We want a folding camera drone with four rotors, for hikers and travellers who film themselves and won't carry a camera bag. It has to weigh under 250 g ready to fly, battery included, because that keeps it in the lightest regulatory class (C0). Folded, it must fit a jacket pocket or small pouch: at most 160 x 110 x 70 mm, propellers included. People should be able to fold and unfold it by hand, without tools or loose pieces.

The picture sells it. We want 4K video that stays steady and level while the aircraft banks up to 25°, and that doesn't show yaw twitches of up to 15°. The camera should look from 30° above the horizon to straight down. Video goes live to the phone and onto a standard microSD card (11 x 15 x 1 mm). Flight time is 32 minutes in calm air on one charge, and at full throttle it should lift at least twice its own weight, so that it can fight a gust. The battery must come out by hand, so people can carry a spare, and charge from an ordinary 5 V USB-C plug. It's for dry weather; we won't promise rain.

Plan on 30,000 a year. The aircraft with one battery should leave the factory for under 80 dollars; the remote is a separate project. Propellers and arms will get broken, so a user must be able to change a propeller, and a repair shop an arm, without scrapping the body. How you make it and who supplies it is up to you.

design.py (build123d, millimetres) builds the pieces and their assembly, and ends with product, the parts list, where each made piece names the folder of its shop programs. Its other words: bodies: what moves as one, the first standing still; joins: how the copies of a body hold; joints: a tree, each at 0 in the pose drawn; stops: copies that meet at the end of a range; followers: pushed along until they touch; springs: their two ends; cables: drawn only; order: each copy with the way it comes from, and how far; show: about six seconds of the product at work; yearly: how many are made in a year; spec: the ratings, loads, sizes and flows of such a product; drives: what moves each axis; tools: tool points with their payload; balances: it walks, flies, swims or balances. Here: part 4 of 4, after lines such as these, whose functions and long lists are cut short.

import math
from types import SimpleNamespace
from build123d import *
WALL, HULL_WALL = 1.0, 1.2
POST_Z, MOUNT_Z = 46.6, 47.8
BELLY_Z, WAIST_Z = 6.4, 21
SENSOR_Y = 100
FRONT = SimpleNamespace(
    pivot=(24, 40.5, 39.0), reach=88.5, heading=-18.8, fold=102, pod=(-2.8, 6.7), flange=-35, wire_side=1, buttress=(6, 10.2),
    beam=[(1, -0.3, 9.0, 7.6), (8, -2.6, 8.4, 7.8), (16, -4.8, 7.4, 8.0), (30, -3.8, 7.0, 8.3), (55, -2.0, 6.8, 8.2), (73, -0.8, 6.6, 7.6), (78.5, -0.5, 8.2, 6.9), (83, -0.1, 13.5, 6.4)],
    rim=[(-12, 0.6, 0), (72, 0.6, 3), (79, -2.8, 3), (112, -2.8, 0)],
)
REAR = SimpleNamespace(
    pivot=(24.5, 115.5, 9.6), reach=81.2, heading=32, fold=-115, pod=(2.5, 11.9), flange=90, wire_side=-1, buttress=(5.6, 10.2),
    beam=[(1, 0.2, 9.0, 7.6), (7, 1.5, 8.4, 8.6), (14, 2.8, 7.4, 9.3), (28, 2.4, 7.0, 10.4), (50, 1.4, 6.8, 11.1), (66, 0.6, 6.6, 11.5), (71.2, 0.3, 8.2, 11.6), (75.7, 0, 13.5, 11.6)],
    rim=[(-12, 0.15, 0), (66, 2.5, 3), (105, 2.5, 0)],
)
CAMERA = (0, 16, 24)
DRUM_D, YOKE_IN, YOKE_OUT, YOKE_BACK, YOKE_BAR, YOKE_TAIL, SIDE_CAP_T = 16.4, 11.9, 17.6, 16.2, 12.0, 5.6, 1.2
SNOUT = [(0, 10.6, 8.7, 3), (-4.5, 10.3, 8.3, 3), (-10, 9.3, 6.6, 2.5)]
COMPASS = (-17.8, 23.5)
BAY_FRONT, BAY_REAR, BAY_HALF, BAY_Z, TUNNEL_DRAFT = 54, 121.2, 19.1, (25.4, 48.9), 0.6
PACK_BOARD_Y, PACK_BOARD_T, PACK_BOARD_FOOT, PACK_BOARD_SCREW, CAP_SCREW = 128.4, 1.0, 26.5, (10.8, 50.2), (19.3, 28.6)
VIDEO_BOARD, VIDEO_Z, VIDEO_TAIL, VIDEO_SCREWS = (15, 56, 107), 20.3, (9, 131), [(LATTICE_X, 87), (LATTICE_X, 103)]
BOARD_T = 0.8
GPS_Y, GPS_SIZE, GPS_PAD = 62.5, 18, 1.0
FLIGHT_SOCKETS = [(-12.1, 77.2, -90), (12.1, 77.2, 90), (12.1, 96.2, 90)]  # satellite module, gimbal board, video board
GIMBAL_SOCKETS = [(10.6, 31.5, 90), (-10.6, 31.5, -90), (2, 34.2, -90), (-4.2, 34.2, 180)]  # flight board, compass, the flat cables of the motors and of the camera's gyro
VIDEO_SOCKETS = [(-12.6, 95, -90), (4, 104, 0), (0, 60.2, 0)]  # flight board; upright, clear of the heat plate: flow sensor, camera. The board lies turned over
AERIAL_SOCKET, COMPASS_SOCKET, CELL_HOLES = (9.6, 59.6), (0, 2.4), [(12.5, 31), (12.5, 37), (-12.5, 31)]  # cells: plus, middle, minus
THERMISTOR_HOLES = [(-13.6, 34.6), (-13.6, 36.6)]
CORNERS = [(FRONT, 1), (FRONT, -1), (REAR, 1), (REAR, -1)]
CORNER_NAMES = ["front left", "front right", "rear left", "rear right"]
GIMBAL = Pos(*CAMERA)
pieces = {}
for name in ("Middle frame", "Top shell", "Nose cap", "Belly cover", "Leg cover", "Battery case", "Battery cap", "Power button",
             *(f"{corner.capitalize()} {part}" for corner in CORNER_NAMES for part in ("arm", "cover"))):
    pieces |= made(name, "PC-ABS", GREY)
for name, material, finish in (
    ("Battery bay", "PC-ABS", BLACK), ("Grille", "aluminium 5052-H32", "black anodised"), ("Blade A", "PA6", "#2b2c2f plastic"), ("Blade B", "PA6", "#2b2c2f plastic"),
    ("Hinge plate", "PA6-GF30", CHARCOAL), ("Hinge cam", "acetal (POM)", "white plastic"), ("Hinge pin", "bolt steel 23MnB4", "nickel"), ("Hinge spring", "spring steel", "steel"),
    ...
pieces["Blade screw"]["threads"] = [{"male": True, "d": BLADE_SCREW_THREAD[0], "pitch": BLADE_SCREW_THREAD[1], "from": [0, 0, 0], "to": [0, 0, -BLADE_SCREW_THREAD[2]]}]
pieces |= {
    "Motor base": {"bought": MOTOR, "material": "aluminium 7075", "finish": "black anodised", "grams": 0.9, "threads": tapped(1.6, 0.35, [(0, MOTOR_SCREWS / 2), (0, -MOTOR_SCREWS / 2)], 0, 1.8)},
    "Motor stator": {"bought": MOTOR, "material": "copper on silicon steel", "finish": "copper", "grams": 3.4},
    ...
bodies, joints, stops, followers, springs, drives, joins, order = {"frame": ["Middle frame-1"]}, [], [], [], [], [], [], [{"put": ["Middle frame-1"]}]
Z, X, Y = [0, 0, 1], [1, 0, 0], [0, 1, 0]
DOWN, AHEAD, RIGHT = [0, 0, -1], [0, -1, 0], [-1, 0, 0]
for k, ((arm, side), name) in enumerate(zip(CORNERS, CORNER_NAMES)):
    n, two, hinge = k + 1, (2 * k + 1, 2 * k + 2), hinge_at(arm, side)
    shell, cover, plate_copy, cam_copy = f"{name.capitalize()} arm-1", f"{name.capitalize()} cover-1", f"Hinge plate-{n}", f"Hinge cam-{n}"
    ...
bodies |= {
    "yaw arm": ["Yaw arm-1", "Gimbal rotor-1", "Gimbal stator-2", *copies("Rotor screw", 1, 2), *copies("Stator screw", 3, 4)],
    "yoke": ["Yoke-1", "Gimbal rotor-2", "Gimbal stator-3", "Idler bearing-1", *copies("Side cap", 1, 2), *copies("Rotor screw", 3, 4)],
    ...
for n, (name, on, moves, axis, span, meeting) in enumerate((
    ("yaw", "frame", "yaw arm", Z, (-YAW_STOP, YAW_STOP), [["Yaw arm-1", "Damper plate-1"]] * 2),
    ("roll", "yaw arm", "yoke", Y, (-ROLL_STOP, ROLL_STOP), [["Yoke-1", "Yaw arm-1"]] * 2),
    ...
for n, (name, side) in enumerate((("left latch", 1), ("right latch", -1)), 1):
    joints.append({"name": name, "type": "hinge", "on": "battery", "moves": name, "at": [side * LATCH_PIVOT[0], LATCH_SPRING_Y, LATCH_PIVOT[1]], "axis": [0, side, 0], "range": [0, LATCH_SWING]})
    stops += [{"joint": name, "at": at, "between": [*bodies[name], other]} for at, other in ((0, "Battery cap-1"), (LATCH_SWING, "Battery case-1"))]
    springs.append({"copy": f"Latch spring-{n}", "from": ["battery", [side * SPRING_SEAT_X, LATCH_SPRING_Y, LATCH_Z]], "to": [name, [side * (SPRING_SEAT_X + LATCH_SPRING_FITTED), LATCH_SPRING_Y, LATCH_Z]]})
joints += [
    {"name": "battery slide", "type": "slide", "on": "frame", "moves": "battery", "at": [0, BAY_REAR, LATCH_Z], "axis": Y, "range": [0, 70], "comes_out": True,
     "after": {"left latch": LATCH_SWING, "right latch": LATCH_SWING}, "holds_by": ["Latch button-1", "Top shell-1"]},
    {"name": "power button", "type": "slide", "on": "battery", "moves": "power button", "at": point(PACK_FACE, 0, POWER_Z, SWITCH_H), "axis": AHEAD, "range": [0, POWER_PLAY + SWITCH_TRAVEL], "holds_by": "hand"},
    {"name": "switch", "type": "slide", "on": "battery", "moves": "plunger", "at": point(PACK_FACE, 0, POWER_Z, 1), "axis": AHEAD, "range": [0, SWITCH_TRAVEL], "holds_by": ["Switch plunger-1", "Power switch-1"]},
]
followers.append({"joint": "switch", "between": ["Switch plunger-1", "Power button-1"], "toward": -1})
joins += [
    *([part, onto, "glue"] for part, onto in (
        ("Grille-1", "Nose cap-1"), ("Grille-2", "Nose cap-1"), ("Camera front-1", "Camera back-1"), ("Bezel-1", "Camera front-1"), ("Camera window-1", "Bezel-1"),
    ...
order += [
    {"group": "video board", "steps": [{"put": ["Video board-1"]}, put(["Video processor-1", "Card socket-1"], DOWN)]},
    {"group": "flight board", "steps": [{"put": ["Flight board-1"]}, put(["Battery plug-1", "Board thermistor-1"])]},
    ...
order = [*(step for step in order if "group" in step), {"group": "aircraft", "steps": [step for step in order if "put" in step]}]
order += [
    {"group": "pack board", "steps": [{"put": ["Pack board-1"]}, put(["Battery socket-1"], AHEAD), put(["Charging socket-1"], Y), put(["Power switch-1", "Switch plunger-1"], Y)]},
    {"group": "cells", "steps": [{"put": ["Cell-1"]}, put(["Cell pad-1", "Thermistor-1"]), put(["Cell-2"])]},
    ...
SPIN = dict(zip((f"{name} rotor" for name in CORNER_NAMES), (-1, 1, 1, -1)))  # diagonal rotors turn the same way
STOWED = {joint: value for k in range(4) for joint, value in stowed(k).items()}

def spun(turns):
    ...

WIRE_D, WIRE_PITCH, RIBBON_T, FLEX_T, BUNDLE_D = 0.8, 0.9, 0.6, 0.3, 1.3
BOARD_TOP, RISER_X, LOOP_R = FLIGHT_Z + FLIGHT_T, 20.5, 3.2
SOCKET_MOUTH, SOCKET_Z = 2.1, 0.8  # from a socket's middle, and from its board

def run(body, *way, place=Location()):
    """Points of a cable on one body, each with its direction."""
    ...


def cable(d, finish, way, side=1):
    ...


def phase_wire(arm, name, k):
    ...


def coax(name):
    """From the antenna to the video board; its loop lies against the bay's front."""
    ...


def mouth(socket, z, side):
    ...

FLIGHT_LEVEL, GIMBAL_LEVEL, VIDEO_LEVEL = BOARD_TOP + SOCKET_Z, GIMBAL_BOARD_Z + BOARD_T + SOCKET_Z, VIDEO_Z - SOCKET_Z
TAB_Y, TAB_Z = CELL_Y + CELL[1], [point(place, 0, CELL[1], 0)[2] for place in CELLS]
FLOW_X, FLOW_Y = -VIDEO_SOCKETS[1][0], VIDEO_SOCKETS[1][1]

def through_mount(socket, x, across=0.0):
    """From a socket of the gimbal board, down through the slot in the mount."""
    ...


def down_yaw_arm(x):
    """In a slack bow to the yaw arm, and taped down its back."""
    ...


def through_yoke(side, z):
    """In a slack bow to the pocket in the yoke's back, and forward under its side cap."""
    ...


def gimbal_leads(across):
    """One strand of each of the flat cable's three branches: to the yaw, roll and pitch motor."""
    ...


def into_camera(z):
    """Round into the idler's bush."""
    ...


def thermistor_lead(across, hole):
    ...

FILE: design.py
# Rails and what they feed:
#   pack, 7.6 V: two cells, through the pack board's shunt, fuse and switch, and the blade connector, to the flight board. Its guard trips at 23 A,
#     its gauge cuts after 3 s over 20 A, and the thermistor between the cells allows charging from 5 to 45 C; a TVS array guards the charging socket's lines
#   motors, 7.6 V, 5 A each by its shunt, and 18 A together by their controllers, which keeps the pack under 20 A: a transistor bridge each on the flight board,
#     three leads through hinge and arm; they are sensed by their back voltage. An amplifier reads each shunt at its pads, 1 V at 5 A.
#     From 85 C at the thermistor between the bridges, the controllers lower the 18 A
#   flight board, 3.3 V, 2 A converter: controllers, gyro, barometer, and by a ribbon the satellite module
#   gimbal board, 7.6 V, 0.7 A by a ribbon fused at 1.25 A: three bridges and Hall inputs, by a flat cable to the yaw, roll and pitch motors;
#     3.3 V and a bus by a second flat cable to the camera's gyro, and by a ribbon to the compass
#   video board, 7.6 V, 0.6 A by a ribbon fused at 1.25 A: its converters feed processor and radio, the camera by its micro-coax, and the flow sensor by a ribbon; a coax goes to each leg's antenna
#   the power button opens the pack's switch, which stops all motors
cables = [
    *(cable(WIRE_D, "black rubber", phase_wire(arm, name, k), side) for (arm, side), name in zip(CORNERS, CORNER_NAMES) for k in range(3)),
    *(cable(WIRE_D, "black rubber", coax(name), side) for side, name in zip((1, -1), CORNER_NAMES)),
    *(cable(RIBBON_T, "black rubber", run("frame", *way)) for way in (
        [(mouth(FLIGHT_SOCKETS[0], FLIGHT_LEVEL, -1), RIGHT), ((-17, 74, FLIGHT_LEVEL), AHEAD), ((-GPS_SIZE / 2, GPS_Y + 4, BAY_Z[1] + GPS_PAD + 2), X)],
        [(mouth(FLIGHT_SOCKETS[1], FLIGHT_LEVEL, 1), X), ((17, 74, FLIGHT_LEVEL), AHEAD), ((17, 36, GIMBAL_LEVEL), AHEAD), (mouth(GIMBAL_SOCKETS[0], GIMBAL_LEVEL, 1), RIGHT)],
        [(mouth(FLIGHT_SOCKETS[2], FLIGHT_LEVEL, 1), X), ((16.9, 95.8, 50.8), (0.65, -0.15, -0.76)), ((RISER_X, 93.5, 43), DOWN), ((RISER_X - 0.5, 92.6, 24), DOWN), (mouth(VIDEO_SOCKETS[0], VIDEO_LEVEL, 1), RIGHT)],
        [((FLOW_X, FLOW_Y, VIDEO_Z - 2.3), DOWN), ((FLOW_X, FLOW_Y - 2.8, 15.2), AHEAD), ((FLOW_X, SENSOR_Y - 12, 14.6), AHEAD), ((FLOW_X, SENSOR_Y - 14.6, 12), DOWN),  # long enough to plug with the cover off
         ((FLOW_X, SENSOR_Y - 12, BELLY_Z + 3), Y), ((FLOW_X, SENSOR_Y - 4.5, BELLY_Z + 3), Y)],
        [(mouth(GIMBAL_SOCKETS[1], GIMBAL_LEVEL, -1), RIGHT), ((COMPASS[0], COMPASS[1] + COMPASS_SOCKET[1] + SOCKET_MOUTH, MOUNT_Z + WALL + BOARD_T + SOCKET_Z), AHEAD)],
    )),
    *(cable(FLEX_T, "black rubber", way) for k in (-1, 0, 1) for way in gimbal_leads(k * FLEX_T)),
    cable(FLEX_T, "black rubber", through_mount(GIMBAL_SOCKETS[3], -2) + down_yaw_arm(-2) + through_yoke(-1, 0.9) + into_camera(0.9)),
    cable(BUNDLE_D, "black rubber", run("frame", ((0, VIDEO_SOCKETS[2][1] - SOCKET_MOUTH, VIDEO_LEVEL), AHEAD), ((0, BAY_FRONT, VIDEO_LEVEL), AHEAD), ((7.5, 47, 26), Z), ((-0.7, 47.8, 31.5), (-0.9, -0.2, -0.35)))  # its free loop
          + run("yoke", ((-11.6, YOKE_BACK + 2.6, -1.6), (-0.35, -1, 0.1)), ((-13.9, 14.1, -0.7), (-0.55, -1, 0.15)), ((-16.9, 6.2, 0), AHEAD), place=GIMBAL) + into_camera(0)),
    *(cable(d, f"{colour} rubber", run("battery", *way)) for d, colour, way in (
        (1.3, "red", [((7, TAB_Y + 2, TAB_Z[1] - 0.75), (-1, 0, -0.5)), ((-9, TAB_Y + 2, 33), (-0.87, 0, -0.5)), ((-CELL_HOLES[0][0], PACK_BOARD_Y, CELL_HOLES[0][1]), Y)]),
        (1.3, "black", [((8.8, TAB_Y + 1.6, TAB_Z[0] - 0.75), (1, 0.25, 0)), ((-CELL_HOLES[2][0], PACK_BOARD_Y, CELL_HOLES[2][1]), Y)]),
        (1.3, "black", [((-7, TAB_Y + 0.7, TAB_Z[0] + 0.1), Z), ((-7, TAB_Y + 0.7, TAB_Z[1] - 0.1), Z)]),
        (WIRE_D, "white", [((-9, TAB_Y + 2, TAB_Z[1] - 0.5), (-0.5, 0.1, -0.85)), ((-CELL_HOLES[1][0], PACK_BOARD_Y, CELL_HOLES[1][1]), Y)]),
        *((0.4, "white", thermistor_lead(across, hole)) for across, hole in zip((-0.5, 0.5), THERMISTOR_HOLES)),
    )),
]

product = {
    "name": "Folding camera quadcopter",
    "yearly": 30000,
    "pieces": pieces,
    "bodies": bodies,
    "joins": joins,
    "joints": joints,
    "stops": stops,
    "followers": followers,
    "springs": springs,
    "drives": drives,
    "cables": cables,
    "order": order,
    "balances": True,
    "tools": [{"on": "Camera front-1", "at": [0, CAMERA[1] + SNOUT[-1][0], CAMERA[2]], "payload_kg": 0}],
    "show": [
        {"move": spun(2) | {"gimbal pitch": 90}, "seconds": 1.2, "steady": True},
        {"move": spun(4) | {"gimbal pitch": -25, "gimbal yaw": 20, "gimbal roll": 25}, "seconds": 1.2, "steady": True},
        {"move": spun(6) | {"gimbal pitch": 0, "gimbal yaw": -20, "gimbal roll": -25}, "seconds": 1.2, "steady": True},
        {"move": {joint: value + spun(7).get(joint, 0) for joint, value in STOWED.items() if joint in SPIN} | {"gimbal yaw": 0, "gimbal roll": 0}, "seconds": 0.7},
        {"move": {joint: value for joint, value in STOWED.items() if joint not in SPIN}, "seconds": 0.6},
        {"move": {f"rear {side} fold": abs(REAR.fold) for side in ("left", "right")}, "seconds": 0.8},
        {"move": {f"front {side} fold": FRONT.fold for side in ("left", "right")}, "seconds": 0.8},
    ],
    "spec": {"grams": 247, "volts": 7.6, "watts": 28.5, "run_hours": 0.53, "loads": [{"on": f"Motor base-{n}", "newtons": 1.6, "way": Z} for n in (1, 3)]},  # a rotor's full thrust
}
